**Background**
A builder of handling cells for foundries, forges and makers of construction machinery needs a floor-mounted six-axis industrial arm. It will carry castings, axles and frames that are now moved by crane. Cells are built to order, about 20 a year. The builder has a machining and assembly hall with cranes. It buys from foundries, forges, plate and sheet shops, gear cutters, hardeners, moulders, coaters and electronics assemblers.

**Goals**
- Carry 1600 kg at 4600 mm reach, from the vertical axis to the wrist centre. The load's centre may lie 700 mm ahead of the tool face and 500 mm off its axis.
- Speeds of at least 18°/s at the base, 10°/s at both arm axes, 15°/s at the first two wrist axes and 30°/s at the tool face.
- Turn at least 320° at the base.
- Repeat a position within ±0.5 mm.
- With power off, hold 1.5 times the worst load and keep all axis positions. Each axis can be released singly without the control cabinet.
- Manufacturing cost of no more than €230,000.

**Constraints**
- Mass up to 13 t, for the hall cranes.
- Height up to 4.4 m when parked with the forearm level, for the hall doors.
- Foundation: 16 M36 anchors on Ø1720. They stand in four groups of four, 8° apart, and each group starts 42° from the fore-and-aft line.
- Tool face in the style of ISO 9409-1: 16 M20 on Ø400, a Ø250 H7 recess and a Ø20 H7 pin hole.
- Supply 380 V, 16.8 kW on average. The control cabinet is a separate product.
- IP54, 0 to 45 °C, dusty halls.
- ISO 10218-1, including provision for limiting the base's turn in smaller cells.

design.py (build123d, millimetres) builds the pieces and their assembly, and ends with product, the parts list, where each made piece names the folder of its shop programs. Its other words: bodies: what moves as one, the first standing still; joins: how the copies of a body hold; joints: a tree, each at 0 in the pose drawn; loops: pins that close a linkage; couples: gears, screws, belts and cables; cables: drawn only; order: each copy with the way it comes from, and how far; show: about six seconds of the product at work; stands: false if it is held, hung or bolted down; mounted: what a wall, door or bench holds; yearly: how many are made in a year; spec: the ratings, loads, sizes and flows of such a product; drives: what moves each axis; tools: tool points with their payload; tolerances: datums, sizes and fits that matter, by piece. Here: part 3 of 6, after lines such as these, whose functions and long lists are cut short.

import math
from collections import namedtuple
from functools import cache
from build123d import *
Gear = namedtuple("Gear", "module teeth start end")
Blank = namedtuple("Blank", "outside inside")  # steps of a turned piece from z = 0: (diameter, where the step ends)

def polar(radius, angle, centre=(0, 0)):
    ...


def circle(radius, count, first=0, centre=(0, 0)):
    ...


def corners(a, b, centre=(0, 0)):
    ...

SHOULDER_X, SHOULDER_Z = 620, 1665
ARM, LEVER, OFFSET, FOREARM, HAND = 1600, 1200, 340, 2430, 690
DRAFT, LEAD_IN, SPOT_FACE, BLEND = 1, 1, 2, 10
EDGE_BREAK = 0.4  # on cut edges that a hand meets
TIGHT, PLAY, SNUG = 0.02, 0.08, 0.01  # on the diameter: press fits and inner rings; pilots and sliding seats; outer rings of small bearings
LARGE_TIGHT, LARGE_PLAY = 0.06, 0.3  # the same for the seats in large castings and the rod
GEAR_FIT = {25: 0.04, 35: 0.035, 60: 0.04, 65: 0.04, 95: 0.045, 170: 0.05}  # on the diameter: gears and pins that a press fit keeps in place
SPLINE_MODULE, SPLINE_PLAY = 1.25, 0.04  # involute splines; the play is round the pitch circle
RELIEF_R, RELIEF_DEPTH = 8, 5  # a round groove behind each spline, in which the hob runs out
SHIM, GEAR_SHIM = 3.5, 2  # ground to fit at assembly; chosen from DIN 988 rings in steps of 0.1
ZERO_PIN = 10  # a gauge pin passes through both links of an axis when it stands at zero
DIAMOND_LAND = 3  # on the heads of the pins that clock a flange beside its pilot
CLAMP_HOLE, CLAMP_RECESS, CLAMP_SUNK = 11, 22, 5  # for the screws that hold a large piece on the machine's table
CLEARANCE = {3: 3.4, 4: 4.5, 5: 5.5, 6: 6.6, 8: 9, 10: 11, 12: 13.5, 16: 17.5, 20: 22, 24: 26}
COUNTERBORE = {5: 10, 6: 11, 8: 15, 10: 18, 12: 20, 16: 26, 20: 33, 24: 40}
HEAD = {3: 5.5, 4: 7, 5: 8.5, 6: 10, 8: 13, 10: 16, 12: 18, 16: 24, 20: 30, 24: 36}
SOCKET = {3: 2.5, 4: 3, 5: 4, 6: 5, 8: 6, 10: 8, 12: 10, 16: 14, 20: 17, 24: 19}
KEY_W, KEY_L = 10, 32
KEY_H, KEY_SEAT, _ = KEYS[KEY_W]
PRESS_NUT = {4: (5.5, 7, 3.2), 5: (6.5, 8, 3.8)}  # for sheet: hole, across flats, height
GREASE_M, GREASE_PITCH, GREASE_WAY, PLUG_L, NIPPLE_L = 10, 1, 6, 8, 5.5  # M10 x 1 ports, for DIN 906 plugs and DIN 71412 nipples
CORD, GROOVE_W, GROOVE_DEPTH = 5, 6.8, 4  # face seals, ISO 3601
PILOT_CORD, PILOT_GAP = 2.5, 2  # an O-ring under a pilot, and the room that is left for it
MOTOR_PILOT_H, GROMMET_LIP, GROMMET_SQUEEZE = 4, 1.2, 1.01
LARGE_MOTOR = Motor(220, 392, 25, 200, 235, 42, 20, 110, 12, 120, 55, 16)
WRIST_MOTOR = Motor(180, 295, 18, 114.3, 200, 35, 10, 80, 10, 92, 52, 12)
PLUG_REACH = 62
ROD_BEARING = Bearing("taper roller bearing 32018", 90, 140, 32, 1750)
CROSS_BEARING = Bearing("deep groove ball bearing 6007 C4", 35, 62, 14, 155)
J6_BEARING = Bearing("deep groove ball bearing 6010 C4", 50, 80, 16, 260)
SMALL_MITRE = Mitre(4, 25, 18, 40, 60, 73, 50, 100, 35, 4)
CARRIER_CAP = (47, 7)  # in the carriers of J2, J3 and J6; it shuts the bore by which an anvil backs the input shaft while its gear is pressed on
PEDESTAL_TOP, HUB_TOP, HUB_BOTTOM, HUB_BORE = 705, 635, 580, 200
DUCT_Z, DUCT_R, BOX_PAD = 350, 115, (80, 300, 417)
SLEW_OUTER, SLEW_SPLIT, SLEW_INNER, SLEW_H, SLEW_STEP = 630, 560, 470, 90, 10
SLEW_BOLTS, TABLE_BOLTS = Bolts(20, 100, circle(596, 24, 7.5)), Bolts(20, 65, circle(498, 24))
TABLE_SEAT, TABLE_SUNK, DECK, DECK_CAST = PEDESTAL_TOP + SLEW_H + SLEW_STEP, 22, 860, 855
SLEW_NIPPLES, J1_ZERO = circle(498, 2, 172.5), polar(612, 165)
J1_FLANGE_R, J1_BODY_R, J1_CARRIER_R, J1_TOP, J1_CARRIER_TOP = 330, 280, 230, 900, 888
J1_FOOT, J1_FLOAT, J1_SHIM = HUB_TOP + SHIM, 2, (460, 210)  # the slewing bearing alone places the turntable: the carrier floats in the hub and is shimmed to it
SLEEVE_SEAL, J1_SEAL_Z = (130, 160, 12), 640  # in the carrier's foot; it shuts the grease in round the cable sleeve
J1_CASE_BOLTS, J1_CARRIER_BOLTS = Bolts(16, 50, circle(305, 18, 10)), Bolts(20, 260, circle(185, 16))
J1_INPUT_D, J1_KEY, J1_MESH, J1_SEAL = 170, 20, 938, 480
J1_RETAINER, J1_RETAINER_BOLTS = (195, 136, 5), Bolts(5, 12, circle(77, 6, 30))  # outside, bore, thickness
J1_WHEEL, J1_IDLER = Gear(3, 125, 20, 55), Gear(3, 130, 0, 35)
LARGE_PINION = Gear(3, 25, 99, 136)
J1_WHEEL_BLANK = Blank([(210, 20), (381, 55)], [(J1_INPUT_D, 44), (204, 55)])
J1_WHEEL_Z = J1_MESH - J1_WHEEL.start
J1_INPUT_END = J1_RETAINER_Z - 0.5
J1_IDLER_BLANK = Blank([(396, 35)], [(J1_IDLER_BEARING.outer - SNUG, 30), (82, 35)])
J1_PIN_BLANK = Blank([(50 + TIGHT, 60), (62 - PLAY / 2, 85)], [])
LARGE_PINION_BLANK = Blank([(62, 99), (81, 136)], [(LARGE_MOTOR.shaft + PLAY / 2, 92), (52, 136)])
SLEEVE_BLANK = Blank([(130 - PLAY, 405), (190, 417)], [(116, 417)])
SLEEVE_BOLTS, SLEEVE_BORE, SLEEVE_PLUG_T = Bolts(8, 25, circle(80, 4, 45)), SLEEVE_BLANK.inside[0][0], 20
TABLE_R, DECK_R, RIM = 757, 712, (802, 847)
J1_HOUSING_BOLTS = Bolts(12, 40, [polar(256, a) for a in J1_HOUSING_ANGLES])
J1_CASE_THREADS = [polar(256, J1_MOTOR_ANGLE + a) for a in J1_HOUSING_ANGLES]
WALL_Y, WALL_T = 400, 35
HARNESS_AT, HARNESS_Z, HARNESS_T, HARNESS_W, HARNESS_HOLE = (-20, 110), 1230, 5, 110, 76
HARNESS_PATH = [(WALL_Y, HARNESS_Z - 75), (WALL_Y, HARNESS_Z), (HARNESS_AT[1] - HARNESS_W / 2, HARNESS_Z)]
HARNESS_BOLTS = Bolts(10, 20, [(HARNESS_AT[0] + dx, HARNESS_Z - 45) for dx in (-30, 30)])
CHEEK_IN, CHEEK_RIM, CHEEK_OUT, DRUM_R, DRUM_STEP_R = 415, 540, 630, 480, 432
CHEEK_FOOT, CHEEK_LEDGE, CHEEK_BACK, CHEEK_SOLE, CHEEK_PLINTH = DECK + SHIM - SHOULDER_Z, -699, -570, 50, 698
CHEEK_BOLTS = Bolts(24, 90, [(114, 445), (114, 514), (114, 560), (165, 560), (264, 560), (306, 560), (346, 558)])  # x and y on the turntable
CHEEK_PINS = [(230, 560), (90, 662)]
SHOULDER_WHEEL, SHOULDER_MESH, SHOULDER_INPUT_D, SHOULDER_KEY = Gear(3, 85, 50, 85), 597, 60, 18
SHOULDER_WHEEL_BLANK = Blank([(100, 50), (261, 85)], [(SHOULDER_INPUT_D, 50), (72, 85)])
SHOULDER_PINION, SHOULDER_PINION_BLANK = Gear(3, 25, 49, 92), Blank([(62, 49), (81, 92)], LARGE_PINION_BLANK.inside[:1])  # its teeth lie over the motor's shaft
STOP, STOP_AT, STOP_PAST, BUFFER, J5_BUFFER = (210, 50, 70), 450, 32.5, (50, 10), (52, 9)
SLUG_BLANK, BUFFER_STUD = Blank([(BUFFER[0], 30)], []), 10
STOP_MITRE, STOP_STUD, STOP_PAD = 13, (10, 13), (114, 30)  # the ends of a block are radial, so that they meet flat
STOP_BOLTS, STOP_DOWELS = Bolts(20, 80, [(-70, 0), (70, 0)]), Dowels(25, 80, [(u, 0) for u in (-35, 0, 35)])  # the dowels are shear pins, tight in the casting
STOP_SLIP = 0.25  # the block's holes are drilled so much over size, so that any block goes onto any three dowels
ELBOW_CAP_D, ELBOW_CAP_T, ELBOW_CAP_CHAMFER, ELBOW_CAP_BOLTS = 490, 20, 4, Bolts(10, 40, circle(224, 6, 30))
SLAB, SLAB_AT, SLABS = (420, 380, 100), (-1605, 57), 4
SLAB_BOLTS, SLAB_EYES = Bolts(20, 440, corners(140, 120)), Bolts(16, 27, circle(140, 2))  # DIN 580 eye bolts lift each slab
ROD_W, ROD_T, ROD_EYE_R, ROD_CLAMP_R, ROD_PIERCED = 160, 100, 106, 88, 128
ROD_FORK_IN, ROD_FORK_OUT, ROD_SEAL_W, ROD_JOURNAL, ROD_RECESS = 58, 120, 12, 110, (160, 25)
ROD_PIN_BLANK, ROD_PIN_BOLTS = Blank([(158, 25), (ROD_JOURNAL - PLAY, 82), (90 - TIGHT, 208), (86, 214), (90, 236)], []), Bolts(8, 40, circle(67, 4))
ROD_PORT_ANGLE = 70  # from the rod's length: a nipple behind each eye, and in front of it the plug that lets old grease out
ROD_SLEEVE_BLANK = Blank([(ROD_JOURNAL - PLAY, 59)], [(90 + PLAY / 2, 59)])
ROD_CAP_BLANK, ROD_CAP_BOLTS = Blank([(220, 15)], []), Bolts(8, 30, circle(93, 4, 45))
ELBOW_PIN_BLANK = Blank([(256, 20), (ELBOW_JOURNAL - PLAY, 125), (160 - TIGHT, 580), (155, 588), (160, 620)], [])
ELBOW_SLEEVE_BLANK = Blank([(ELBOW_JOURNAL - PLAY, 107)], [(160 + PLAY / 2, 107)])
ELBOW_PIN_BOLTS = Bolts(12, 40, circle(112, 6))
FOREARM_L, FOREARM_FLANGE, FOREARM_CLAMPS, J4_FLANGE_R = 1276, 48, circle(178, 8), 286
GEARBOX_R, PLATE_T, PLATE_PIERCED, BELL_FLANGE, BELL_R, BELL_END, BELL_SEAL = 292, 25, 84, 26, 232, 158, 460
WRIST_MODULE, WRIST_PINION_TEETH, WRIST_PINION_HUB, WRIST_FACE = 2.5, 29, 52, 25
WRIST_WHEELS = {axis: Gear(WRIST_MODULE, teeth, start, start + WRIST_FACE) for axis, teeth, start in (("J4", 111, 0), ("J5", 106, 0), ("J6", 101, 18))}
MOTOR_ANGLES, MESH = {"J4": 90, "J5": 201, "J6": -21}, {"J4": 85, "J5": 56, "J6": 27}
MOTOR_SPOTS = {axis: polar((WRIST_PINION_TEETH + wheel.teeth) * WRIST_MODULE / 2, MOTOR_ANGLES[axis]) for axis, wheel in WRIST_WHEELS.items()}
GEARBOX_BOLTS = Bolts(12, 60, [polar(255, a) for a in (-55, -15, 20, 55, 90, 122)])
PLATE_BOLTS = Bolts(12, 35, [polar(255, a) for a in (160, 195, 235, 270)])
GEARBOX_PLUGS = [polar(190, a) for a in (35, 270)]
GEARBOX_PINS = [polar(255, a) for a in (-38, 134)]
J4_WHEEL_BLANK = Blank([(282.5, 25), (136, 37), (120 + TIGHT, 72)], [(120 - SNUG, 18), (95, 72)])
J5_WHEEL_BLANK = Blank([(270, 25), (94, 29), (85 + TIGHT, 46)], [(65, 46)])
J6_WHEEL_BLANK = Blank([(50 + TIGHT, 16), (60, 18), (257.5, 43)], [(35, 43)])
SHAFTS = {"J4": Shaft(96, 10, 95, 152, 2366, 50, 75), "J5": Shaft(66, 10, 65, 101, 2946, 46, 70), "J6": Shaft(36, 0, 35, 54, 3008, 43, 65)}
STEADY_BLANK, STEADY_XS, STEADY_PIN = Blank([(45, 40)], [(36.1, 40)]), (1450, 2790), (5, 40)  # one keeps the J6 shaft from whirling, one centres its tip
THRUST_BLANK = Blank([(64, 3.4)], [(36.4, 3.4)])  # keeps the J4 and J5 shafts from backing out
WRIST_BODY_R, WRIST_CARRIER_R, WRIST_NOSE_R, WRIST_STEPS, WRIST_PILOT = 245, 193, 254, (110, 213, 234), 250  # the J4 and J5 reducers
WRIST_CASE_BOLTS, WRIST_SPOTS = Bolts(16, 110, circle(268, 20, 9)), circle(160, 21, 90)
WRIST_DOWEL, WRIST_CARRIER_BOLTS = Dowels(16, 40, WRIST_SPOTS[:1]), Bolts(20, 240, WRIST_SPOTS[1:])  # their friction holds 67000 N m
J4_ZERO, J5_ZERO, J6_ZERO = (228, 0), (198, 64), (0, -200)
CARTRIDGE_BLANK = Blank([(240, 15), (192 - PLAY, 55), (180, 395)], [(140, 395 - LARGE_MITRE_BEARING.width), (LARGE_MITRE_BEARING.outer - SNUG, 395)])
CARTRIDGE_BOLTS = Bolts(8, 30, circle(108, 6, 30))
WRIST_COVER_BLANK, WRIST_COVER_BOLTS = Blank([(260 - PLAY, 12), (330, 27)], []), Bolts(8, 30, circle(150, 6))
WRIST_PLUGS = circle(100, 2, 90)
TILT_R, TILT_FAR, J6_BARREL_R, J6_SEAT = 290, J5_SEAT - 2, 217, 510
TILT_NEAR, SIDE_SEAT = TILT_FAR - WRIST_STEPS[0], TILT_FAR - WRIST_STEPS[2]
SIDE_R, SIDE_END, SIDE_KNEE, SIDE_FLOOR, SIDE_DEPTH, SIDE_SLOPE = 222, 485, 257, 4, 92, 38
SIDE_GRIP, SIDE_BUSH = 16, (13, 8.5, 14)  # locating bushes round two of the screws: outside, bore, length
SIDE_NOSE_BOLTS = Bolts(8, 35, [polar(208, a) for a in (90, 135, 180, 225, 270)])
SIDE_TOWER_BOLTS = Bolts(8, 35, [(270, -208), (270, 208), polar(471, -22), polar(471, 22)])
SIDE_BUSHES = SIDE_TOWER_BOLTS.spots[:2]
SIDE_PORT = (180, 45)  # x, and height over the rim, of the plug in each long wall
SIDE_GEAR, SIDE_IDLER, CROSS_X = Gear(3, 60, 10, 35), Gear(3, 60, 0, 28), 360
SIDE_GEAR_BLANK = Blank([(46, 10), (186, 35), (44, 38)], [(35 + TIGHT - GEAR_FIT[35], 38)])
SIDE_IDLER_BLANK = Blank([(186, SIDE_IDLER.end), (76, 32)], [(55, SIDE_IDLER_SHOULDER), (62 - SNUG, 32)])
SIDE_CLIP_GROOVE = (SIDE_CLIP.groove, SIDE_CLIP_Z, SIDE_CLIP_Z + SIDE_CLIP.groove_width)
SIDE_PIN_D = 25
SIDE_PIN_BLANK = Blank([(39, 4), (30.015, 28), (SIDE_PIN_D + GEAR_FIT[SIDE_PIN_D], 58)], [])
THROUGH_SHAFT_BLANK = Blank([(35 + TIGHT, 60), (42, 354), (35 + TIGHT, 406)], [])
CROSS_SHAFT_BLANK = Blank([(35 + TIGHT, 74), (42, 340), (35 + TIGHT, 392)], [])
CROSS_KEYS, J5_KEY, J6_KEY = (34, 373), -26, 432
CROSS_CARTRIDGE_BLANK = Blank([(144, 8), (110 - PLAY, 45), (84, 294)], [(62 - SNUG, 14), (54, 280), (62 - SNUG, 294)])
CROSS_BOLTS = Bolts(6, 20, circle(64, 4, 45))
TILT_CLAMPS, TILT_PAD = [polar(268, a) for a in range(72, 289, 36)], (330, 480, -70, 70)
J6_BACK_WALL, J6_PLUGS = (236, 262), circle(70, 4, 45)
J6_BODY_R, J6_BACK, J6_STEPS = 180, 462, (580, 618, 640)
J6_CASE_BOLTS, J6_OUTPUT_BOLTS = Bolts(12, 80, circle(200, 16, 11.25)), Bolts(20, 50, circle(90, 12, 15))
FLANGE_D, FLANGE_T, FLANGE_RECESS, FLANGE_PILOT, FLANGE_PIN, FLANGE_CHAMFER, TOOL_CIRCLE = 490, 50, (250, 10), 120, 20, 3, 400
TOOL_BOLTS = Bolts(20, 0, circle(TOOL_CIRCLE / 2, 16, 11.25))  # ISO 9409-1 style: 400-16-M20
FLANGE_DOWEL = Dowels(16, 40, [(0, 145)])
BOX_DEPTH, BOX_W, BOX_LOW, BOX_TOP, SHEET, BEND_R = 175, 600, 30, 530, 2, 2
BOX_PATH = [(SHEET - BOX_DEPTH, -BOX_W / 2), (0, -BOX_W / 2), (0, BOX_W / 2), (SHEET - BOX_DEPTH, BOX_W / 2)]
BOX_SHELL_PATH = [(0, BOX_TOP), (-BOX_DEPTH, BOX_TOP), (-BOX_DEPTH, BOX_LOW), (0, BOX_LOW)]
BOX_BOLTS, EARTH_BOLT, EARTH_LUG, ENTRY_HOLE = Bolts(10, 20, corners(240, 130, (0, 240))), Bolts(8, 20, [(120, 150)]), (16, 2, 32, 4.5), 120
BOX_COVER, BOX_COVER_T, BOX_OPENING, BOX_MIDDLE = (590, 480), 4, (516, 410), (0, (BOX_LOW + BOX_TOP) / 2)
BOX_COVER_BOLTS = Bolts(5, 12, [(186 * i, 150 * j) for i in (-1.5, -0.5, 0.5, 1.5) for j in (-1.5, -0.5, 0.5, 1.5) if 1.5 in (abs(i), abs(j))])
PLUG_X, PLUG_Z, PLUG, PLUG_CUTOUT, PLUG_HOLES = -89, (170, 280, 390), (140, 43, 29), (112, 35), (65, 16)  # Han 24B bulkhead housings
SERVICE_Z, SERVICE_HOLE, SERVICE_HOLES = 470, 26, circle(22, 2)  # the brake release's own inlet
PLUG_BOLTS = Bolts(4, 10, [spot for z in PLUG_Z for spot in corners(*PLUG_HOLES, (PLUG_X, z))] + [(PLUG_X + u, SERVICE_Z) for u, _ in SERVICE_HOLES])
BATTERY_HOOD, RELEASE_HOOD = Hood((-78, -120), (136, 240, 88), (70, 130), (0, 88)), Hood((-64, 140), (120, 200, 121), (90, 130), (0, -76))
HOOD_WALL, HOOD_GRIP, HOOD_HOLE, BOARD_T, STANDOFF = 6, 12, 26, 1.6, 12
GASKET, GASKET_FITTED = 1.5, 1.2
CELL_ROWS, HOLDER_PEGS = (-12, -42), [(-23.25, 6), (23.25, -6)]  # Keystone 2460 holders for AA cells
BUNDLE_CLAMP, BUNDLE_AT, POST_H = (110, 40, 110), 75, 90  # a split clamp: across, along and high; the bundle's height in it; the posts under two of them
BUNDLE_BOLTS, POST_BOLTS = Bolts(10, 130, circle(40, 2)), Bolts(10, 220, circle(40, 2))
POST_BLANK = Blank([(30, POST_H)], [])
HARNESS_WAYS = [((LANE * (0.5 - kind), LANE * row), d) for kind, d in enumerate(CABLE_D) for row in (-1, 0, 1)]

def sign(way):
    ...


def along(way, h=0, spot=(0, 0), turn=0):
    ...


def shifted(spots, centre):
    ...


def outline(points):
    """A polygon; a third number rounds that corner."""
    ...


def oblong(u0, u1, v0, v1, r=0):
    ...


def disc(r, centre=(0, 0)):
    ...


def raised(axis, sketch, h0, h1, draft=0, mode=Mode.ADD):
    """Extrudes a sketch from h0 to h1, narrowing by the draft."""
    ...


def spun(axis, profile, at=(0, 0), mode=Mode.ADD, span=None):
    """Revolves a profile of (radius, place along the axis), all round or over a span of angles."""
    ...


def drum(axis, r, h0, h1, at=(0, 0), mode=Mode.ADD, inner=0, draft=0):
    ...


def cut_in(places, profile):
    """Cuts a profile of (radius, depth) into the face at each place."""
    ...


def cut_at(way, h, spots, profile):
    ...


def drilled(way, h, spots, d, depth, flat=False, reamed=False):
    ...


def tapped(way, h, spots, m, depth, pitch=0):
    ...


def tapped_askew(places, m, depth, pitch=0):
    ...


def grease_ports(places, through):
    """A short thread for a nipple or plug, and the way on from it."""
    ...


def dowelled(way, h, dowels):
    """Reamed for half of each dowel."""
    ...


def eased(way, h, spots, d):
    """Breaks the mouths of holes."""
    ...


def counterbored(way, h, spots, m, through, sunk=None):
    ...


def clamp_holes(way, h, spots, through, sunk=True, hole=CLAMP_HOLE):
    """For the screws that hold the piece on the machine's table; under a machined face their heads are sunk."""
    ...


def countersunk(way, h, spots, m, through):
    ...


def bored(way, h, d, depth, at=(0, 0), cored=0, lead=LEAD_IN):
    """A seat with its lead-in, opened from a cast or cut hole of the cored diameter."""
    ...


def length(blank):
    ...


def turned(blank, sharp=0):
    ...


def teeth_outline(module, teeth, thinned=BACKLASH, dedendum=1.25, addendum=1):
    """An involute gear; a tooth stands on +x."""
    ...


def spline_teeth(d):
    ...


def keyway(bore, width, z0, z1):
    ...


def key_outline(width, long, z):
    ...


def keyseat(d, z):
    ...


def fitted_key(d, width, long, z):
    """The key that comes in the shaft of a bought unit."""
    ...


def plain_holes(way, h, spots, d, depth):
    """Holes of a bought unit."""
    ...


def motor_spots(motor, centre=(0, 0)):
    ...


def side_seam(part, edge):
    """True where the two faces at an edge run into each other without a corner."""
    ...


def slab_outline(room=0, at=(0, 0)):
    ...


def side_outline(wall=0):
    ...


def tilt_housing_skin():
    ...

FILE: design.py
@cache
def tilt_housing_room():
    with BuildPart() as room:
        with BuildSketch(mode=Mode.PRIVATE) as tower:
            add(side_outline(28))
            Circle(J4_FLANGE_R + 24, mode=Mode.SUBTRACT)
        raised("Y", tower.sketch, SIDE_SEAT + 45, TILT_FAR - 28)
        drum("X", 202, 425, J6_SEAT, mode=Mode.SUBTRACT)
        raised("Y", oblong(333, 425, -170, 170, 20), TILT_FAR - 30, -60)
        drum("Y", 56, SIDE_SEAT + 44, -20, (CROSS_X, 0))
        spun("X", [(0, J6_BACK_WALL[1]), (95, J6_BACK_WALL[1]), (186, 320), (186, 455), (J6_BODY_R - 4, 466), (J6_BODY_R - 4, J6_SEAT + 10), (0, J6_SEAT + 10)])
        drum("Y", 51, SIDE_SEAT - 10, -100, (CROSS_X, 0))
        drum("Y", WRIST_BODY_R - 4, TILT_NEAR - 10, TILT_NEAR + 50)
        drum("Y", WRIST_BODY_R + 3, TILT_NEAR + 50, TILT_FAR + 1)
    return room.part


def make_tilt_housing():
    with BuildPart() as housing:
        add(tilt_housing_skin())
        add(tilt_housing_room(), mode=Mode.SUBTRACT)
        bored("-Y", TILT_NEAR, 2 * WRIST_BODY_R, 51, cored=2 * WRIST_BODY_R - 8)
        bored("-Y", SIDE_SEAT, CROSS_CARTRIDGE_BLANK.outside[0][0] + 1, 8, (CROSS_X, 0), 102)
        bored("-Y", SIDE_SEAT + 8, 110, 38, (CROSS_X, 0), 102)
        bored("+X", J6_SEAT, 2 * J6_BODY_R, 52, cored=2 * J6_BODY_R - 8)
        tapped("-Y", TILT_NEAR, WRIST_CASE_BOLTS.spots, WRIST_CASE_BOLTS.m, 30)
        clamp_holes("-Y", TILT_NEAR, TILT_CLAMPS, WRIST_STEPS[0], hole=CLEARANCE[8])
        tapped("-Y", SIDE_SEAT, SIDE_TOWER_BOLTS.spots, SIDE_TOWER_BOLTS.m, 20)
        tapped("-Y", SIDE_SEAT + 8, shifted(CROSS_BOLTS.spots, (CROSS_X, 0)), CROSS_BOLTS.m, 15)
        drilled("-Y", SIDE_SEAT, SIDE_BUSHES, SIDE_BUSH[0], 6, reamed=True)
        tapped("+X", J6_SEAT, J6_CASE_BOLTS.spots, J6_CASE_BOLTS.m, 28)
        tapped("+X", J6_BACK_WALL[1], J6_PLUGS, GREASE_M, 29, GREASE_PITCH)
    return housing.part


def side_slope(wall=0):
    """What the slanted end takes off the side cover; z is outward from its rim."""
    top = SIDE_DEPTH - wall
    return outline([(SIDE_KNEE, top), (SIDE_END + 10, top - SIDE_SLOPE), (SIDE_END + 10, SIDE_DEPTH + 10), (SIDE_KNEE, SIDE_DEPTH + 10)])


@cache
def side_cover_skin():
    with BuildPart() as skin:
        raised("Z", side_outline(), 0, SIDE_DEPTH, DRAFT)
        raised("Y", side_slope(), -300, 300, mode=Mode.SUBTRACT)
        fillet([e for e in skin.edges() if e.bounding_box().min.Z > 20 and not side_seam(skin.part, e)], 3)
    return skin.part

@cache
def side_cover_room():
    with BuildPart() as room:
        raised("Z", side_outline(26), -10, SIDE_DEPTH - 14)
        raised("Y", side_slope(14), -300, 300, mode=Mode.SUBTRACT)
        drum("Z", 45, 34, SIDE_DEPTH, mode=Mode.SUBTRACT)
        spun("Z", [(0, 30), (20, 30), (20, 36), (32, 40), (34, SIDE_DEPTH), (0, SIDE_DEPTH)], (CROSS_X / 2, 0), Mode.SUBTRACT)
    return room.part


SIDE_PORTS = [along(way, sign(way) * (SIDE_R - (SIDE_PORT[1] - GREASE_M) * math.tan(math.radians(DRAFT))), SIDE_PORT) for way in ("-Y", "+Y")]


def make_side_cover():
    with BuildPart() as cover:
        add(side_cover_skin())
        add(side_cover_room(), mode=Mode.SUBTRACT)
        bored("-Z", 34, CROSS_BEARING.outer - SNUG, CROSS_BEARING.width)
        bored("-Z", 34 + CROSS_BEARING.width, 54, 3, lead=0)
        drilled("-Z", 30, [(CROSS_X / 2, 0)], SIDE_PIN_D, 32, reamed=True)
        counterbored("+Z", SIDE_DEPTH, SIDE_NOSE_BOLTS.spots + SIDE_TOWER_BOLTS.spots, 8, SIDE_DEPTH, SIDE_DEPTH - SIDE_GRIP)
        drilled("-Z", 0, SIDE_BUSHES, SIDE_BUSH[0], 6, reamed=True)
        grease_ports(SIDE_PORTS, 28)
    return cover.part


@cache
def hood_skin(hood):
    u, v, high = hood.size
    with BuildPart() as skin:
        raised("Z", oblong(-u / 2, u / 2, -v / 2, v / 2, 8), 0, high, DRAFT)
        fillet(skin.edges().group_by(Axis.Z)[-1], 5)
    return skin.part


def hood_spots(hood):
    return corners(hood.size[0] / 2 - 14, hood.size[1] / 2 - 14)


def hood_hollow(hood):
    u, v, _ = hood.size
    with BuildSketch() as hollow:
        add(oblong(HOOD_WALL - u / 2, u / 2 - HOOD_WALL, HOOD_WALL - v / 2, v / 2 - HOOD_WALL))
        with Locations(*corners(u / 2 - 9, v / 2 - 9)):
            RectangleRounded(28, 28, 8, mode=Mode.SUBTRACT)
    return hollow.sketch


@cache
def hood_room(hood):
    with BuildPart() as room:
        raised("Z", hood_hollow(hood), -10, hood.size[2] - HOOD_WALL, DRAFT)
    return room.part


def hood_of(hood):
    with BuildPart() as part:
        add(hood_skin(hood))
        add(hood_room(hood), mode=Mode.SUBTRACT)
        counterbored("+Z", hood.size[2], hood_spots(hood), 5, hood.size[2], hood.size[2] - HOOD_GRIP)
    return part.part


def make_battery_hood():
    return hood_of(BATTERY_HOOD)


def make_release_hood():
    return hood_of(RELEASE_HOOD)


# ---- Gears and shafts. The teeth stay as hobbed and hardened; the shop can't grind their flanks
def gear_of(blank, gear, key=0, groove=None):
    tip, rim = gear.module * (gear.teeth + 2), gear.module * (gear.teeth - 3)
    with BuildPart() as part:
        turned(blank._replace(outside=[(rim if d == tip else d, end) for d, end in blank.outside]), rim)
        if key:
            keyway(min(d for d, _ in blank.inside), key, 0, length(blank))
        if groove:
            drum("Z", groove[0] / 2, *groove[1:], mode=Mode.SUBTRACT)
        extrude(Plane.XY.offset(gear.start) * Face(teeth_outline(gear.module, gear.teeth), [Wire.make_circle(rim / 2)]), gear.end - gear.start, dir=(0, 0, 1), clean=False)
    return part.part


def make_large_pinion():
    return gear_of(LARGE_PINION_BLANK, LARGE_PINION, LARGE_MOTOR.key)


def make_shoulder_pinion():
    return gear_of(SHOULDER_PINION_BLANK, SHOULDER_PINION, LARGE_MOTOR.key)


def make_j1_wheel():
    return gear_of(J1_WHEEL_BLANK, J1_WHEEL, J1_KEY)


def make_j1_idler():
    return gear_of(J1_IDLER_BLANK, J1_IDLER)


def make_shoulder_wheel():
    return gear_of(SHOULDER_WHEEL_BLANK, SHOULDER_WHEEL, SHOULDER_KEY)


def wrist_pinion(axis):
    """The blank and the teeth of a wrist motor's pinion. They lie over the motor's shaft, those for J4 just past its end."""
    start, seat = MESH[axis] - 1 - WRIST_MOTOR.shoulder, WRIST_MOTOR.tip - WRIST_MOTOR.shoulder + 2
    gear = Gear(WRIST_MODULE, WRIST_PINION_TEETH, start, start + WRIST_FACE + 2)
    outside = [(WRIST_PINION_HUB, start), (gear.module * (gear.teeth + 2), gear.end)] + [(WRIST_PINION_HUB, seat)] * (gear.end < seat)
    return Blank(outside, [(WRIST_MOTOR.shaft + PLAY / 2, seat)] + [(44, gear.end)] * (gear.end > seat)), gear


def make_j4_pinion():
    return gear_of(*wrist_pinion("J4"), WRIST_MOTOR.key)


def make_j5_pinion():
    return gear_of(*wrist_pinion("J5"), WRIST_MOTOR.key)


def make_j6_pinion():
    return gear_of(*wrist_pinion("J6"), WRIST_MOTOR.key)


def make_j4_wheel():
    return gear_of(J4_WHEEL_BLANK, WRIST_WHEELS["J4"], KEY_W)


def make_j5_wheel():
    return gear_of(J5_WHEEL_BLANK, WRIST_WHEELS["J5"], KEY_W)


def make_j6_wheel():
    return gear_of(J6_WHEEL_BLANK, WRIST_WHEELS["J6"], KEY_W)


def make_side_gear():
    return gear_of(SIDE_GEAR_BLANK, SIDE_GEAR, KEY_W)


def make_side_idler():
    return gear_of(SIDE_IDLER_BLANK, SIDE_IDLER, groove=SIDE_CLIP_GROOVE)


def steady_spots(shaft):
    return [(0, x + length(STEADY_BLANK) / 2 - shaft.start) for x in STEADY_XS]


def relief_centre(shaft):
    """The radius and z of the groove's centre."""
    return shaft.seat / 2 - RELIEF_DEPTH + RELIEF_R, shaft.end - shaft.start - shaft.front - RELIEF_DEPTH


def drive_shaft(shaft):
    """The wheel is pressed and keyed on the rear; the front slides into a spline."""
    long, bore, stock = shaft.end - shaft.start, shaft.stock / 2 - shaft.wall if shaft.wall else 0, shaft.stock / 2
    rear, tip, (r, z) = (shaft.seat + GEAR_FIT[shaft.seat]) / 2, shaft.seat / 2, relief_centre(shaft)
    with BuildPart() as part:
        spun("Z", [(bore, 0), (rear, 0), (rear, shaft.rear), (stock, shaft.rear), (stock, z), (tip, z), (tip, long - LEAD_IN), (tip - LEAD_IN, long), (bore, long)])
        with Locations((0, 0, z)):
            Torus(r, RELIEF_R, mode=Mode.SUBTRACT)
        keyseat(shaft.seat, shaft.rear / 2)
        if not shaft.wall:
            drilled("+X", stock, steady_spots(shaft), STEADY_PIN[0], shaft.stock + 1)
        gaps = Face(Wire.make_circle(shaft.stock), [teeth_outline(SPLINE_MODULE, spline_teeth(shaft.seat), SPLINE_PLAY, addendum=1.2)])
        extrude(Plane.XY.offset(z) * gaps, long - z + 1, dir=(0, 0, 1), mode=Mode.SUBTRACT)
    return part.part


def make_j4_shaft():
    return drive_shaft(SHAFTS["J4"])


def make_j5_shaft():
    return drive_shaft(SHAFTS["J5"])


def make_j6_shaft():
    return drive_shaft(SHAFTS["J6"])


def keyed_shaft(blank):
    with BuildPart() as part:
        turned(blank)
        for z in CROSS_KEYS:
            keyseat(SMALL_MITRE.bore, z)
    return part.part


def make_through_shaft():
    return keyed_shaft(THROUGH_SHAFT_BLANK)


def make_cross_shaft():
    return keyed_shaft(CROSS_SHAFT_BLANK)


# ---- Turned pieces
def plain(blank):
    with BuildPart() as part:
        turned(blank)
    return part.part


def make_steady_bush():
    d, long = STEADY_BLANK.outside[0]
    with BuildPart() as bush:
        turned(STEADY_BLANK)
        drilled("+X", d / 2, [(0, long / 2)], STEADY_PIN[0], d + 1)
    return bush.part


def make_thrust_ring():
    return plain(THRUST_BLANK)


def make_side_idler_pin():
    return plain(SIDE_PIN_BLANK)


def make_cross_cartridge():
    with BuildPart() as cartridge:
        turned(CROSS_CARTRIDGE_BLANK)
        countersunk("-Z", 0, CROSS_BOLTS.spots, CROSS_BOLTS.m, 8)
    return cartridge.part


def make_rod_pin():
    with BuildPart() as pin:
        turned(ROD_PIN_BLANK)
        countersunk("-Z", 0, ROD_PIN_BOLTS.spots, ROD_PIN_BOLTS.m, ROD_RECESS[1])
        tapped("-Z", 0, [(0, 0)], 16, 30)  # for a puller
    return pin.part


def spacer_of(blank, m):
    with BuildPart() as part:
        turned(blank)
        drilled("+Z", length(blank), [(0, 0)], CLEARANCE[m], length(blank) + 1)
    return part.part


def make_crush_slug():
    return spacer_of(SLUG_BLANK, STOP_STUD[0])


def make_clamp_post():
    return spacer_of(POST_BLANK, POST_BOLTS.m)


def make_rod_sleeve():
    return plain(ROD_SLEEVE_BLANK)


def make_elbow_sleeve():
    return plain(ELBOW_SLEEVE_BLANK)


def make_j1_idler_pin():
    with BuildPart() as pin:
        turned(J1_PIN_BLANK)
        tapped("-Z", 0, [(0, 0)], 16, 32)
    return pin.part


def make_elbow_pin():
    with BuildPart() as pin:
        turned(ELBOW_PIN_BLANK)
        drilled("-Z", 0, ELBOW_PIN_BOLTS.spots, CLEARANCE[ELBOW_PIN_BOLTS.m], 21)
    return pin.part


def make_rod_cap():
    with BuildPart() as cap:
        turned(ROD_CAP_BLANK)
        countersunk("+Z", length(ROD_CAP_BLANK), ROD_CAP_BOLTS.spots, ROD_CAP_BOLTS.m, length(ROD_CAP_BLANK))
    return cap.part


def make_cable_sleeve():
    with BuildPart() as sleeve:
        turned(SLEEVE_BLANK)
        drilled("+Z", length(SLEEVE_BLANK), SLEEVE_BOLTS.spots, CLEARANCE[SLEEVE_BOLTS.m], 13)
    return sleeve.part


def make_neck_cartridge():
    with BuildPart() as cartridge:
        turned(CARTRIDGE_BLANK)
        countersunk("-Z", 0, CARTRIDGE_BOLTS.spots, CARTRIDGE_BOLTS.m, 15)
    return cartridge.part


def make_wrist_cover():
    with BuildPart() as cover:
        turned(WRIST_COVER_BLANK)
        countersunk("+Z", length(WRIST_COVER_BLANK), WRIST_COVER_BOLTS.spots, WRIST_COVER_BOLTS.m, 15)
        tapped("+Z", length(WRIST_COVER_BLANK), WRIST_PLUGS, GREASE_M, 30, GREASE_PITCH)
    return cover.part


# ---- Pieces cut from plate
def rod_outline():
    with BuildSketch() as rod:
        add(oblong(0, ARM, -ROD_W / 2, ROD_W / 2))
        with Locations((0, 0), (ARM, 0)):
            Circle(ROD_EYE_R)
        fillet(rod.vertices().filter_by(lambda v: 0 < v.X < ARM and abs(v.Y) > 1), 60)
    return rod.sketch


def rod_ports(side):
    """In the rim of each eye, between its bearings; side is -1 behind the rod and 1 in front."""
    return [Pos(x, 0) * Rot(0, 0, side * angle) * along("+X", ROD_EYE_R) for x, angle in ((0, ROD_PORT_ANGLE), (ARM, 180 - ROD_PORT_ANGLE))]


def make_rod():
    with BuildPart() as rod:
        raised("Z", rod_outline(), -ROD_T / 2, ROD_T / 2)
        chamfer(rod.edges().filter_by(Axis.Z, reverse=True), EDGE_BREAK)
        for eye in ((0, 0), (ARM, 0)):
            bored("+Z", ROD_T / 2, ROD_BEARING.outer - LARGE_TIGHT, ROD_SEAL_W + ROD_BEARING.width, eye, ROD_PIERCED)
            bored("-Z", -ROD_T / 2, ROD_BEARING.outer - LARGE_TIGHT, ROD_SEAL_W + ROD_BEARING.width, eye, ROD_PIERCED)
            drum("Z", ROD_PIERCED / 2, -ROD_T / 2, ROD_T / 2, eye, Mode.SUBTRACT)
            drilled("+Z", ROD_T / 2, circle(ROD_CLAMP_R, 4, 45, eye), CLAMP_HOLE, ROD_T + 1)
        grease_ports(rod_ports(-1) + rod_ports(1), ROD_EYE_R - ROD_PIERCED / 2 + 1)
    return rod.part


def cheek_shim_outline():
    with BuildSketch() as shim:
        add(oblong(SHOULDER_X + CHEEK_BACK, DECK_R, CHEEK_IN, CHEEK_PLINTH))
        Circle(DECK_R - 2, mode=Mode.INTERSECT)
        for spots, d in ((CHEEK_BOLTS.spots, CLEARANCE[CHEEK_BOLTS.m]), (CHEEK_PINS, CLEARANCE[20])):
            with Locations(*spots):
                Circle(d / 2, mode=Mode.SUBTRACT)
    return shim.sketch


def j1_shim_outline():
    with BuildSketch() as shim:
        Circle(J1_SHIM[0] / 2)
        Circle(J1_SHIM[1] / 2, mode=Mode.SUBTRACT)
        with Locations(*J1_CARRIER_BOLTS.spots):
            Circle(CLEARANCE[J1_CARRIER_BOLTS.m] / 2, mode=Mode.SUBTRACT)
    return shim.sketch


def make_cheek_shim():
    with BuildPart() as shim:
        extrude(cheek_shim_outline(), SHIM)
    return shim.part


def make_j1_shim():
    with BuildPart() as shim:
        extrude(j1_shim_outline(), SHIM)
    return shim.part


def make_j1_retainer():
    outer, inner, thick = J1_RETAINER
    with BuildPart() as retainer:
        drum("Z", outer / 2, 0, thick, inner=inner / 2)
        countersunk("+Z", thick, J1_RETAINER_BOLTS.spots, J1_RETAINER_BOLTS.m, thick)
    return retainer.part


def make_weight_slab():
    with BuildPart() as slab:
        extrude(slab_outline(), SLAB[2])
        drilled("+Z", SLAB[2], SLAB_BOLTS.spots, CLEARANCE[SLAB_BOLTS.m], SLAB[2] + 1)
        tapped("+Z", SLAB[2], SLAB_EYES.spots, SLAB_EYES.m, SLAB_EYES.length + 2)
    return slab.part


def make_elbow_cap():
    with BuildPart() as cap:
        extrude(disc(ELBOW_CAP_D / 2), ELBOW_CAP_T)
        chamfer(cap.edges().sort_by(Axis.Z)[-1], ELBOW_CAP_CHAMFER)
        countersunk("+Z", ELBOW_CAP_T, ELBOW_CAP_BOLTS.spots, ELBOW_CAP_BOLTS.m, ELBOW_CAP_T)
    return cap.part


def make_motor_plate():
    with BuildPart() as plate:
        extrude(disc(GEARBOX_R), PLATE_T)
        chamfer(plate.edges().filter_by(GeomType.CIRCLE), EDGE_BREAK)
        for motor in MOTOR_SPOTS.values():
            drum("Z", PLATE_PIERCED / 2, 0, PLATE_T, motor, Mode.SUBTRACT)
            bored("-Z", 0, WRIST_MOTOR.pilot, MOTOR_PILOT_H + PILOT_GAP, motor, PLATE_PIERCED)
            tapped("-Z", 0, motor_spots(WRIST_MOTOR, motor), 12, 15)
        bored("+Z", PLATE_T, J6_BEARING.outer - SNUG, J6_BEARING.width)
        bored("+Z", PLATE_T - J6_BEARING.width, 70, 2, lead=0)
        counterbored("-Z", 0, GEARBOX_BOLTS.spots + PLATE_BOLTS.spots, 12, PLATE_T)
        eased("-Z", 0, GEARBOX_BOLTS.spots + PLATE_BOLTS.spots, COUNTERBORE[12])
        drilled("-Z", 0, GEARBOX_PINS, 10, PLATE_T + 2, reamed=True)
        tapped("-Z", 0, GEARBOX_PLUGS, GREASE_M, PLATE_T + 3, GREASE_PITCH)
    return plate.part


def make_tool_flange():
    wide, deep = FLANGE_RECESS
    with BuildPart() as flange:
        extrude(disc(FLANGE_D / 2), FLANGE_T)
        chamfer(flange.edges().filter_by(GeomType.CIRCLE), FLANGE_CHAMFER)
        bored("+Z", FLANGE_T, wide, deep, cored=FLANGE_PILOT - 10)
        bored("-Z", 0, FLANGE_PILOT, FLANGE_T - deep + 1, cored=FLANGE_PILOT - 10)
        counterbored("+Z", FLANGE_T - deep, J6_OUTPUT_BOLTS.spots, J6_OUTPUT_BOLTS.m, FLANGE_T - deep)
        tapped("+Z", FLANGE_T, TOOL_BOLTS.spots, TOOL_BOLTS.m, FLANGE_T + 6)
        drilled("+Z", FLANGE_T, [(0, TOOL_CIRCLE / 2)], FLANGE_PIN, 24, reamed=True)
        drilled("+Z", FLANGE_T, [J6_ZERO], ZERO_PIN, FLANGE_T + 2, reamed=True)
        dowelled("-Z", 0, FLANGE_DOWEL)
        eased("+Z", FLANGE_T - deep, [(0, 0)], FLANGE_PILOT)
        eased("+Z", FLANGE_T - deep, J6_OUTPUT_BOLTS.spots, COUNTERBORE[J6_OUTPUT_BOLTS.m])
        eased("+Z", FLANGE_T, [(0, TOOL_CIRCLE / 2)], FLANGE_PIN)
        for way, h in (("+Z", FLANGE_T), ("-Z", 0)):
            eased(way, h, TOOL_BOLTS.spots, TOOL_BOLTS.m)
    return flange.part


def floor_outline():
    with BuildSketch() as floor:
        add(side_outline())
        Circle(26, mode=Mode.SUBTRACT)
        with Locations((CROSS_X, 0)):
            Circle(35, mode=Mode.SUBTRACT)
        with Locations(*SIDE_NOSE_BOLTS.spots, *SIDE_TOWER_BOLTS.spots):
            Circle(CLEARANCE[8] / 2, mode=Mode.SUBTRACT)
        with Locations(*SIDE_BUSHES):
            Circle(SIDE_BUSH[0] / 2 + 0.5, mode=Mode.SUBTRACT)
    return floor.sketch


def make_side_floor():
    with BuildPart() as floor:
        extrude(floor_outline(), SIDE_FLOOR)
    return floor.part


def stop_end(way):
    """The middle of an end of a stop block, whose +y is toward the axis."""
    return Pos(sign(way) * STOP[0] / 2, 0, STOP[2] / 2) * Rot(0, 0, sign(way) * STOP_MITRE) * along(way)


def make_stop_block():
    long, wide, high = STOP
    lean = wide / 2 * math.tan(math.radians(STOP_MITRE))
    with BuildPart() as block:
        extrude(outline([(-long / 2 - lean, -wide / 2), (long / 2 + lean, -wide / 2), (long / 2 - lean, wide / 2), (lean - long / 2, wide / 2)]), high)
        counterbored("+Z", high, STOP_BOLTS.spots, STOP_BOLTS.m, high)
        drilled("-Z", 0, STOP_DOWELS.spots, STOP_DOWELS.d + STOP_SLIP, STOP_DOWELS.length / 2 + 2)  # blind, so that the block shuts its dowels in
        tapped_askew([stop_end("-X"), stop_end("+X")], *STOP_STUD)
    return block.part


# ---- Folded sheet
def strip(path, thick, radius):
    """The section of a strip that is folded square along its outer face, turning left at each corner."""
    ways = [(Vector(b) - Vector(a)).normalized() for a, b in zip(path, path[1:])]
    lefts = [Vector(-w.Y, w.X) * thick for w in ways]
    inner = [Vector(p) + shift for p, shift in zip(path, [lefts[0], *(a + b for a, b in zip(lefts, lefts[1:])), lefts[-1]])]
    bent = lambda points, r: [(p[0], p[1], r) if 0 < k < len(points) - 1 else (p[0], p[1]) for k, p in enumerate(points)]
    return outline(bent(path, radius + thick) + bent([(p.X, p.Y) for p in inner], radius)[::-1])


def make_connector_box():
    with BuildPart() as box:
        raised("Z", strip(BOX_PATH, SHEET, BEND_R), BOX_LOW + SHEET, BOX_TOP - SHEET)
        fillet(box.edges().filter_by(Axis.Y).group_by(Axis.X)[0], BEND_R)
        for bolts in (BOX_BOLTS, EARTH_BOLT):
            plain_holes("+X", 0, bolts.spots, CLEARANCE[bolts.m], SHEET)
        plain_holes("+X", 0, [(0, DUCT_Z)], ENTRY_HOLE, SHEET)
        for z in PLUG_Z:
            raised("Y", oblong(PLUG_X - PLUG_CUTOUT[0] / 2, PLUG_X + PLUG_CUTOUT[0] / 2, z - PLUG_CUTOUT[1] / 2, z + PLUG_CUTOUT[1] / 2, 2), BOX_W / 2, BOX_W / 2 - SHEET, mode=Mode.SUBTRACT)
        plain_holes("+Y", BOX_W / 2, [(PLUG_X, SERVICE_Z)], SERVICE_HOLE, SHEET)
        plain_holes("+Y", BOX_W / 2, PLUG_BOLTS.spots, PRESS_NUT[PLUG_BOLTS.m][0], SHEET)
    return box.part


def board_spots(hood):
    return corners(hood.board[0] / 2 - 5, hood.board[1] / 2 - 5)


def panel(size, middle=(0, 0)):
    with BuildSketch() as sketch, Locations(middle):
        RectangleRounded(*size, 10)
    return sketch.sketch


def make_box_cover():
    with BuildPart() as cover:
        extrude(panel(BOX_COVER), BOX_COVER_T)
        chamfer(cover.edges().group_by(Axis.Z)[-1], EDGE_BREAK)
        countersunk("+Z", BOX_COVER_T, BOX_COVER_BOLTS.spots, BOX_COVER_BOLTS.m, BOX_COVER_T)
    return cover.part


def make_box_shell():
    with BuildPart() as shell:
        raised("Y", strip(BOX_SHELL_PATH, SHEET, BEND_R), -BOX_W / 2, BOX_W / 2)
        front = shell.faces().sort_by(Axis.X)[0]
        chamfer(front.edges().filter_by(Axis.Z), EDGE_BREAK)  # it runs on round both bends; dressed by hand with the welds
        raised("X", panel(BOX_OPENING, BOX_MIDDLE), -BOX_DEPTH, SHEET - BOX_DEPTH, mode=Mode.SUBTRACT)
        plain_holes("-X", -BOX_DEPTH, shifted(BOX_COVER_BOLTS.spots, BOX_MIDDLE), PRESS_NUT[BOX_COVER_BOLTS.m][0], SHEET)
        for hood in (BATTERY_HOOD, RELEASE_HOOD):
            plain_holes("+Z", BOX_TOP, shifted([hood.way], hood.at), HOOD_HOLE, SHEET)
            plain_holes("+Z", BOX_TOP, shifted(hood_spots(hood), hood.at), PRESS_NUT[5][0], SHEET)
            plain_holes("+Z", BOX_TOP, shifted(board_spots(hood), hood.at), PRESS_NUT[4][0], SHEET)
    return shell.part


def make_harness_bracket():
    x, y = HARNESS_AT
    with BuildPart() as bracket:
        raised("X", strip(HARNESS_PATH, HARNESS_T, HARNESS_T), x - HARNESS_W / 2, x + HARNESS_W / 2)
        plain_holes("+Z", HARNESS_Z, [HARNESS_AT], HARNESS_HOLE, HARNESS_T)
        plain_holes("+Y", WALL_Y, HARNESS_BOLTS.spots, CLEARANCE[HARNESS_BOLTS.m], HARNESS_T)
    return bracket.part


# ---- Gaskets and boards
def gasket_outline(hood):
    u, v, _ = hood.size
    with BuildSketch() as gasket:
        RectangleRounded(u, v, 8)
        add(hood_hollow(hood), mode=Mode.SUBTRACT)
        with Locations(*hood_spots(hood)):
            Circle(CLEARANCE[5] / 2, mode=Mode.SUBTRACT)
    return gasket.sketch


def gasket_of(hood):
    with BuildPart() as gasket:
        extrude(gasket_outline(hood), GASKET)
    return gasket.part


def make_battery_gasket():
    return gasket_of(BATTERY_HOOD)


def make_release_gasket():
    return gasket_of(RELEASE_HOOD)


def box_gasket_outline():
    with BuildSketch() as gasket:
        add(panel(BOX_COVER))
        add(panel(BOX_OPENING), mode=Mode.SUBTRACT)
        with Locations(*BOX_COVER_BOLTS.spots):
            Circle(CLEARANCE[BOX_COVER_BOLTS.m] / 2, mode=Mode.SUBTRACT)
    return gasket.sketch


def make_box_gasket():
    with BuildPart() as gasket:
        extrude(box_gasket_outline(), GASKET)
    return gasket.part


def board_of(hood, pegs=()):
    u, v = hood.board
    with BuildPart() as board:
        extrude(oblong(-u / 2, u / 2, -v / 2, v / 2), BOARD_T)
        plain_holes("+Z", BOARD_T, board_spots(hood), 4.3, BOARD_T)
        if pegs:
            plain_holes("+Z", BOARD_T, pegs, 2.6, BOARD_T)
    return board.part


def make_battery_board():
    return board_of(BATTERY_HOOD, [peg for y in CELL_ROWS for peg in shifted(HOLDER_PEGS, (0, y))])


def make_release_board():
    return board_of(RELEASE_HOOD)


# ---- Bought: fasteners, bearings and seals
@cache
def cap_screw(m, long):
    with BuildPart() as screw:
        spun("Z", [(0, -long), (m / 2 - 0.6, -long), (m / 2, 0.6 - long), (m / 2, 0), (HEAD[m] / 2, 0), (HEAD[m] / 2, 0.9 * m), (HEAD[m] / 2 - 0.1 * m, m), (0, m)])
        with BuildSketch(Plane.XY.offset(m)):
            RegularPolygon(SOCKET[m] / 2, 6, major_radius=False)
        extrude(amount=-0.55 * m, mode=Mode.SUBTRACT)
    return screw.part


@cache
def sunk_screw(m, long):
    with BuildPart() as screw:
        spun("Z", [(0, -long), (0.4 * m, -long), (m / 2, 0.1 * m - long), (m / 2, -0.62 * m), (1.12 * m, 0), (0, 0)])
        with BuildSketch():
            RegularPolygon(0.3 * m, 6, major_radius=False)
        extrude(amount=-0.44 * m, mode=Mode.SUBTRACT)
    return screw.part


@cache
def dowel(d, long):
    with BuildPart() as pin:
        spun("Z", [(0, 0), (0.4 * d, 0), (d / 2, 0.1 * d), (d / 2, long - 0.1 * d), (0.4 * d, long), (0, long)])
    return pin.part


def make_diamond_pin():
    """The head bears on two lands only, so that the pin clocks a flange and leaves its centring to the pilot: it gives 0.2 along the radius."""
    d, long, _ = WRIST_DOWEL
    head = outline([(d / 3, 0), (DIAMOND_LAND / 2, d / 2), (-DIAMOND_LAND / 2, d / 2), (-d / 3, 0), (-DIAMOND_LAND / 2, -d / 2), (DIAMOND_LAND / 2, -d / 2)])
    with BuildPart() as pin:
        add(dowel(d + TIGHT, long))
        raised("Z", disc(d) - (head & disc((d - PLAY) / 2)), long / 2, long, mode=Mode.SUBTRACT)
    return pin.part


def ring(outer, inner, thick):
    with BuildPart() as part:
        drum("Z", outer / 2, 0, thick, inner=inner / 2)
    return part.part


def shim_ring(bore, outer):
    return ring(outer, bore + 0.2, GEAR_SHIM)


@cache
def o_ring(middle, cord=CORD):
    with BuildPart() as part:
        Torus(middle / 2, cord / 2)
    return part.part


def pilot_ring(pilot):
    """The O-ring that lies against the wall of a pilot's seat."""
    return o_ring(round(pilot) - PILOT_CORD, PILOT_CORD)

def make_earth_lug():
    wide, thick, reach, barrel = EARTH_LUG
    with BuildPart() as lug:
        raised("Z", oblong(-wide / 2, reach / 2 + 2, -wide / 2, wide / 2, 5), 0, thick)
        drum("X", barrel, reach / 2, reach, (0, barrel + 0.5))
        plain_holes("+Z", thick, [(0, 0)], EARTH_BOLT.m + 0.4, thick)
    return lug.part


@cache
def make_key():
    with BuildPart() as key:
        raised("X", key_outline(KEY_W, KEY_L, 0), 0, KEY_H)
    return key.part


@cache
def locknut(size):
    thread, _, outer, thick = size
    with BuildPart() as nut:
        spun("Z", [(thread / 2, 0), (outer / 2 - 5, 0), (outer / 2, 4), (outer / 2, thick), (thread / 2, thick)])
        with PolarLocations(outer / 2, 4):
            Box(outer / 14, outer / 12, 3 * thick, mode=Mode.SUBTRACT)
    return nut.part


@cache
def lip_seal(shaft, outer, wide):
    r, big = shaft / 2, outer / 2
    with BuildPart() as seal:  # DIN 3760 A; the lip is drawn as it presses
        spun("Z", [(big, 0), (big, wide), (r + 3, wide), (r - 0.3, wide / 2), (r + 2, wide / 4), (r + 5, wide - 3), (big - 3, wide - 3), (big - 3, 0)])
    return seal.part


def circlip(size):
    r, gap = size.groove / 2, 2 * size.lug
    eyes = [polar(r - size.lug / 2 - 0.1, side * math.degrees(math.asin(gap / 2 / (r - size.lug / 2)))) for side in (-1, 1)]
    with BuildPart() as clip:
        with BuildSketch():
            Circle(r)
            add(disc(r - (size.back + size.tips) / 2, ((size.back - size.tips) / 2, 0)), mode=Mode.SUBTRACT)
            add(oblong(0, r + 1, -gap / 2, gap / 2), mode=Mode.SUBTRACT)
            with Locations(eyes):
                Circle(size.lug / 2)
                Circle(size.hole / 2, mode=Mode.SUBTRACT)
        extrude(amount=size.thick)
    return clip.part


def make_carrier_cap():
    r, wide = (CARRIER_CAP[0] + LARGE_TIGHT) / 2, CARRIER_CAP[1]
    with BuildPart() as cap:
        spun("Z", [(0, 0), (r, 0), (r, wide - 1), (r - 0.5, wide), (r - 2.5, wide), (r - 2.5, 2), (0, 2)])
    return cap.part


def race(inside, outside, z0, z1, gap=0.0):
    """The band of rolling elements that runs in the outer ring."""
    wide = z1 - z0
    return [(inside, z0 + 0.15 * wide - gap), (outside + gap, z0 + 0.35 * wide - gap), (outside + gap, z1 - 0.35 * wide + gap), (inside, z1 - 0.15 * wide + gap)]


@cache
def inner_ring(bearing):
    r, deep, wide = bearing.bore / 2, (bearing.outer - bearing.bore) / 2, bearing.width
    with BuildPart() as part:
        spun("Z", [(r + 0.5, 0), (r + 0.3 * deep, 0), *race(r + 0.3 * deep, r + 0.8 * deep, 0, wide), (r + 0.3 * deep, wide), (r + 0.5, wide), (r, wide - 0.5), (r, 0.5)])
    return part.part


@cache
def outer_ring(bearing):
    r, deep, wide = bearing.outer / 2, (bearing.outer - bearing.bore) / 2, bearing.width
    with BuildPart() as part:
        spun("Z", [(r - 0.3 * deep, 0), (r - 0.5, 0), (r, 0.5), (r, wide - 0.5), (r - 0.5, wide), (r - 0.3 * deep, wide)])
        spun("Z", race(r - 0.7 * deep, r - 0.2 * deep, 0, wide, 0.04), mode=Mode.SUBTRACT)
    return part.part


def make_slewing_outer():
    with BuildPart() as part:
        drum("Z", SLEW_OUTER, 0, SLEW_H, inner=SLEW_SPLIT)
        spun("Z", race(SLEW_SPLIT - 1, SLEW_SPLIT + 14, 20, 80, 0.04), mode=Mode.SUBTRACT)
        cut_at("+Z", SLEW_H, SLEW_BOLTS.spots, sunk_hole(SLEW_BOLTS.m, SLEW_H))
        plain_holes("+Z", SLEW_H, [J1_ZERO], ZERO_PIN, 20)
    return part.part


def make_slewing_inner():
    with BuildPart() as part:
        drum("Z", SLEW_SPLIT - 1, SLEW_STEP, SLEW_H + SLEW_STEP, inner=SLEW_INNER)
        spun("Z", race(SLEW_SPLIT - 1, SLEW_SPLIT + 14, 20, 80))
        plain_holes("+Z", SLEW_H + SLEW_STEP, TABLE_BOLTS.spots, TABLE_BOLTS.m, 42)
        plain_holes("+Z", SLEW_H + SLEW_STEP, SLEW_NIPPLES, GREASE_WAY, 53)
        for x, y in SLEW_NIPPLES:  # and on to the rollers
            cut_in([Location(Plane((x, y, 50), z_dir=(-x, -y, 0)))], [(GREASE_WAY / 2, 0), (GREASE_WAY / 2, 80)])
    return part.part


def sunk_hole(m, through):
    return [(COUNTERBORE[m] / 2, 0), (COUNTERBORE[m] / 2, m + 1), (CLEARANCE[m] / 2, m + 1), (CLEARANCE[m] / 2, through)]


@cache
def buffer(d, high, stud=BUFFER_STUD):
    with BuildPart() as part:  # polyurethane on a steel plate with an M10 stud
        spun("Z", [(0, -stud), (5, -stud), (5, 0), (d / 2, 0), (d / 2, 0.8 * high), (d / 2 - 0.2 * high, high), (0, high)])
    return part.part


@cache
def make_grease_plug():
    with BuildPart() as plug:
        drum("Z", GREASE_M / 2, -PLUG_L, 0)
        with BuildSketch():
            RegularPolygon(GREASE_M / 4, 6, major_radius=False)
        extrude(amount=-PLUG_L / 2, mode=Mode.SUBTRACT)
    return plug.part


@cache
def make_nipple():
    with BuildPart() as nipple:
        spun("Z", [(0, -NIPPLE_L), (GREASE_M / 2, -NIPPLE_L), (GREASE_M / 2, 1), (2.4, 1), (2.4, 6.5), (3.25, 8), (2.25, 10.5), (0, 10.5)])
        with BuildSketch(Plane.XY.offset(1)):
            RegularPolygon(5.5, 6, major_radius=False)
        extrude(amount=3)
    return nipple.part


@cache
def make_bundle_clamp():
    across, long, high = BUNDLE_CLAMP
    with BuildPart() as clamp:
        raised("Z", oblong(-across / 2, across / 2, -long / 2, long / 2, 8), 0, high)
        for spot, d in HARNESS_WAYS:
            plain_holes("+Y", long / 2, shifted([spot], (0, BUNDLE_AT)), d, long)
        plain_holes("+Z", high, BUNDLE_BOLTS.spots, CLEARANCE[BUNDLE_BOLTS.m], high)
    return clamp.part


def grommet(hole, t, ways, barb=GROMMET_LIP):
    """For a wall of thickness t, with ways of (spot, diameter) that grip the cables; without a barb it plugs a deep hole."""
    r, lip = GROMMET_SQUEEZE * hole / 2, hole / 2 + barb
    with BuildPart() as part:
        spun("Z", [(0, -3), (lip, -3), (lip, 0), (r, 0), (r, t), (r + 3, t), (r + 3, t + 3), (0, t + 3)])
        for spot, d in ways:
            plain_holes("+Z", t + 3, [spot], d, t + 6)
    return part.part


@cache
def make_spacer():
    with BuildPart() as spacer:
        with BuildSketch():
            RegularPolygon(3.5, 6, major_radius=False)
        extrude(amount=STANDOFF)
        drum("Z", 2, 0, -6)
        plain_holes("+Z", STANDOFF, [(0, 0)], 4, 8)
    return spacer.part


@cache
def press_nut(m):
    hole, flats, high = PRESS_NUT[m]
    with BuildPart() as nut:
        with BuildSketch():
            RegularPolygon(flats / 2, 6, major_radius=False)
        extrude(amount=high)
        drum("Z", (hole + LARGE_TIGHT) / 2, 0, 0.2 - SHEET)
        plain_holes("+Z", high, [(0, 0)], m, high + SHEET)
    return nut.part


@cache
def make_socket():
    long, wide, high = PLUG
    with BuildPart() as socket:
        raised("Z", oblong(-long / 2, long / 2, -wide / 2, wide / 2, 4), 0, 4)
        raised("Z", oblong(-59, 59, -wide / 2, wide / 2, 4), 4, high)
        raised("Z", oblong(-52, 52, -16, 16, 2), 0, -18)
        raised("Z", oblong(-54, 54, -17, 17, 2), high - 14, high, mode=Mode.SUBTRACT)
        plain_holes("+Z", 4, corners(*PLUG_HOLES), CLEARANCE[PLUG_BOLTS.m], 4)
    return socket.part


def make_service_socket():
    with BuildPart() as socket:
        raised("Z", oblong(-29, 29, -16, 16, 6), 0, 4)
        drum("Z", SERVICE_HOLE / 2 - 0.5, -18, 22)
        plain_holes("+Z", 22, [(0, 0)], 19, 14)
        plain_holes("+Z", 4, SERVICE_HOLES, CLEARANCE[PLUG_BOLTS.m], 4)
    return socket.part


# ---- Bought: motors. The flange's face is z = 0, the shaft points to +z and the plugs to -y.
@cache
def motor_case(motor):
    half, back, notch = motor.frame / 2, -motor.length, motor.circle / 2 / math.sqrt(2) - 13
    with BuildSketch() as frame_section:
        Rectangle(motor.frame, motor.frame)
        with Locations(*corners(half + 20, half + 20)):
            RectangleRounded(2 * (half + 20 - notch), 2 * (half + 20 - notch), 14, mode=Mode.SUBTRACT)
    with BuildPart() as case:
        raised("Z", oblong(-half, half, -half, half, 10), 0, -motor.flange)
        raised("Z", frame_section.sketch, -motor.flange, back)
        if motor.frame > 200:  # cooling grooves
            with Locations((0, 0, back / 2)), PolarLocations(half, 4), Locations((0, -48), (0, -24), (0, 24), (0, 48)):
                Box(10, 8, motor.length - 60, mode=Mode.SUBTRACT)
        spun("Z", [(0, back), (motor.cap / 2, back), (motor.cap / 2, back - motor.cap_length + 6), (motor.cap / 2 - 6, back - motor.cap_length), (0, back - motor.cap_length)])
        drum("Z", (motor.pilot - PLAY) / 2, 0, MOTOR_PILOT_H)
        for z, wide, start in motor_plugs(motor):
            raised("Y", oblong(-wide / 2, wide / 2, z - wide / 2, z + wide / 2, 4), -start, -half - 30)
            drum("Y", wide / 2 - 4, -half - 30, -half - PLUG_REACH, (0, z))
        spun("Z", rotor_profile(motor, 0.04)[:-1] + [(motor.shaft / 2 + 5.04, 5), (0, 5)], mode=Mode.SUBTRACT)
        plain_holes("+Z", 0, motor_spots(motor), CLEARANCE[12], motor.flange)
    return case.part


def motor_plugs(motor):
    """Power with brake, and encoder: place along the motor, width, and where each starts from the axis."""
    return (60 - motor.length, 48, motor.frame / 2 - 6), (-motor.length - 24, 38, motor.cap / 2 - 10)


def rotor_profile(motor, gap=0.0):
    r, core = motor.shaft / 2 + 5 + gap, 0.3 * motor.frame + gap
    return [(0, 15 - motor.length - gap), (r, 15 - motor.length - gap), (r, 100 - motor.length - gap), (core, 100 - motor.length - gap), (core, gap - 55), (r, gap - 55), (r, motor.shoulder)]


@cache
def motor_rotor(motor):
    with BuildPart() as rotor:
        spun("Z", rotor_profile(motor) + [(motor.shaft / 2, motor.shoulder), (motor.shaft / 2, motor.tip - 1), (motor.shaft / 2 - 1, motor.tip), (0, motor.tip)])
        fitted_key(motor.shaft, motor.key, motor.tip - motor.shoulder - 14, (motor.tip + motor.shoulder) / 2)
        plain_holes("+Z", motor.tip, [(0, 0)], motor.screw, 36)
    return rotor.part


# ---- Bought: cycloidal reducers, each a case, a carrier on its main bearings and an input
def make_j1_case():
    with BuildPart() as case:
        spun("Z", [(J1_CARRIER_R + 2, HUB_TOP + 10), (J1_BODY_R - 1, HUB_TOP + 10), (J1_BODY_R - 1, DECK - 30), (J1_BODY_R - PLAY / 2, DECK - 28), (J1_BODY_R - PLAY / 2, DECK), (J1_FLANGE_R, DECK), (J1_FLANGE_R, J1_TOP), (J1_CARRIER_R + 2, J1_TOP)])
        spun("Z", race(J1_CARRIER_R, J1_CARRIER_R + 14, 680, 850, 0.04), mode=Mode.SUBTRACT)
        cut_at("+Z", J1_TOP, J1_CASE_BOLTS.spots, sunk_hole(J1_CASE_BOLTS.m, J1_TOP - DECK))
        plain_holes("+Z", J1_TOP, J1_CASE_THREADS, J1_HOUSING_BOLTS.m, 27)
    return case.part


def make_j1_carrier():
    bore, pilot, (_, seal, wide) = J1_INPUT_D / 2 + 0.05, HUB_BORE / 2 - J1_FLOAT, SLEEVE_SEAL
    with BuildPart() as carrier:
        spun("Z", [(68, J1_SEAL_Z), ((seal - LARGE_TIGHT) / 2, J1_SEAL_Z), ((seal - LARGE_TIGHT) / 2, J1_SEAL_Z - wide), (pilot, J1_SEAL_Z - wide), (pilot, J1_FOOT), (J1_CARRIER_R, J1_FOOT), *race(J1_CARRIER_R, J1_CARRIER_R + 14, 680, 850), (J1_CARRIER_R, J1_CARRIER_TOP), (bore, J1_CARRIER_TOP), (bore, 695), (68, 695)])
        spun("Z", race(bore - 1, bore + 15, 740, 820, 0.04), mode=Mode.SUBTRACT)
        cut_at("+Z", J1_CARRIER_TOP, J1_CARRIER_BOLTS.spots, sunk_hole(J1_CARRIER_BOLTS.m, J1_CARRIER_TOP - J1_FOOT))
    return carrier.part


def make_j1_input():
    r, seat, end = (J1_INPUT_D + TIGHT) / 2, (J1_INPUT_D + GEAR_FIT[J1_INPUT_D]) / 2, J1_INPUT_END
    with BuildPart() as part:
        spun("Z", [(68, 697), (r, 697), (r, J1_CARRIER_TOP + 2), (100, J1_CARRIER_TOP + 2), (100, J1_WHEEL_Z), (seat, J1_WHEEL_Z), (seat, end - 1), (seat - 1, end), (68, end)])
        spun("Z", race(r - 0.96, r + 15.04, 740, 820))
        fitted_key(J1_INPUT_D, J1_KEY, 40, (J1_WHEEL_Z + end) / 2)
        plain_holes("+Z", end, J1_RETAINER_BOLTS.spots, J1_RETAINER_BOLTS.m, 12)
    return part.part
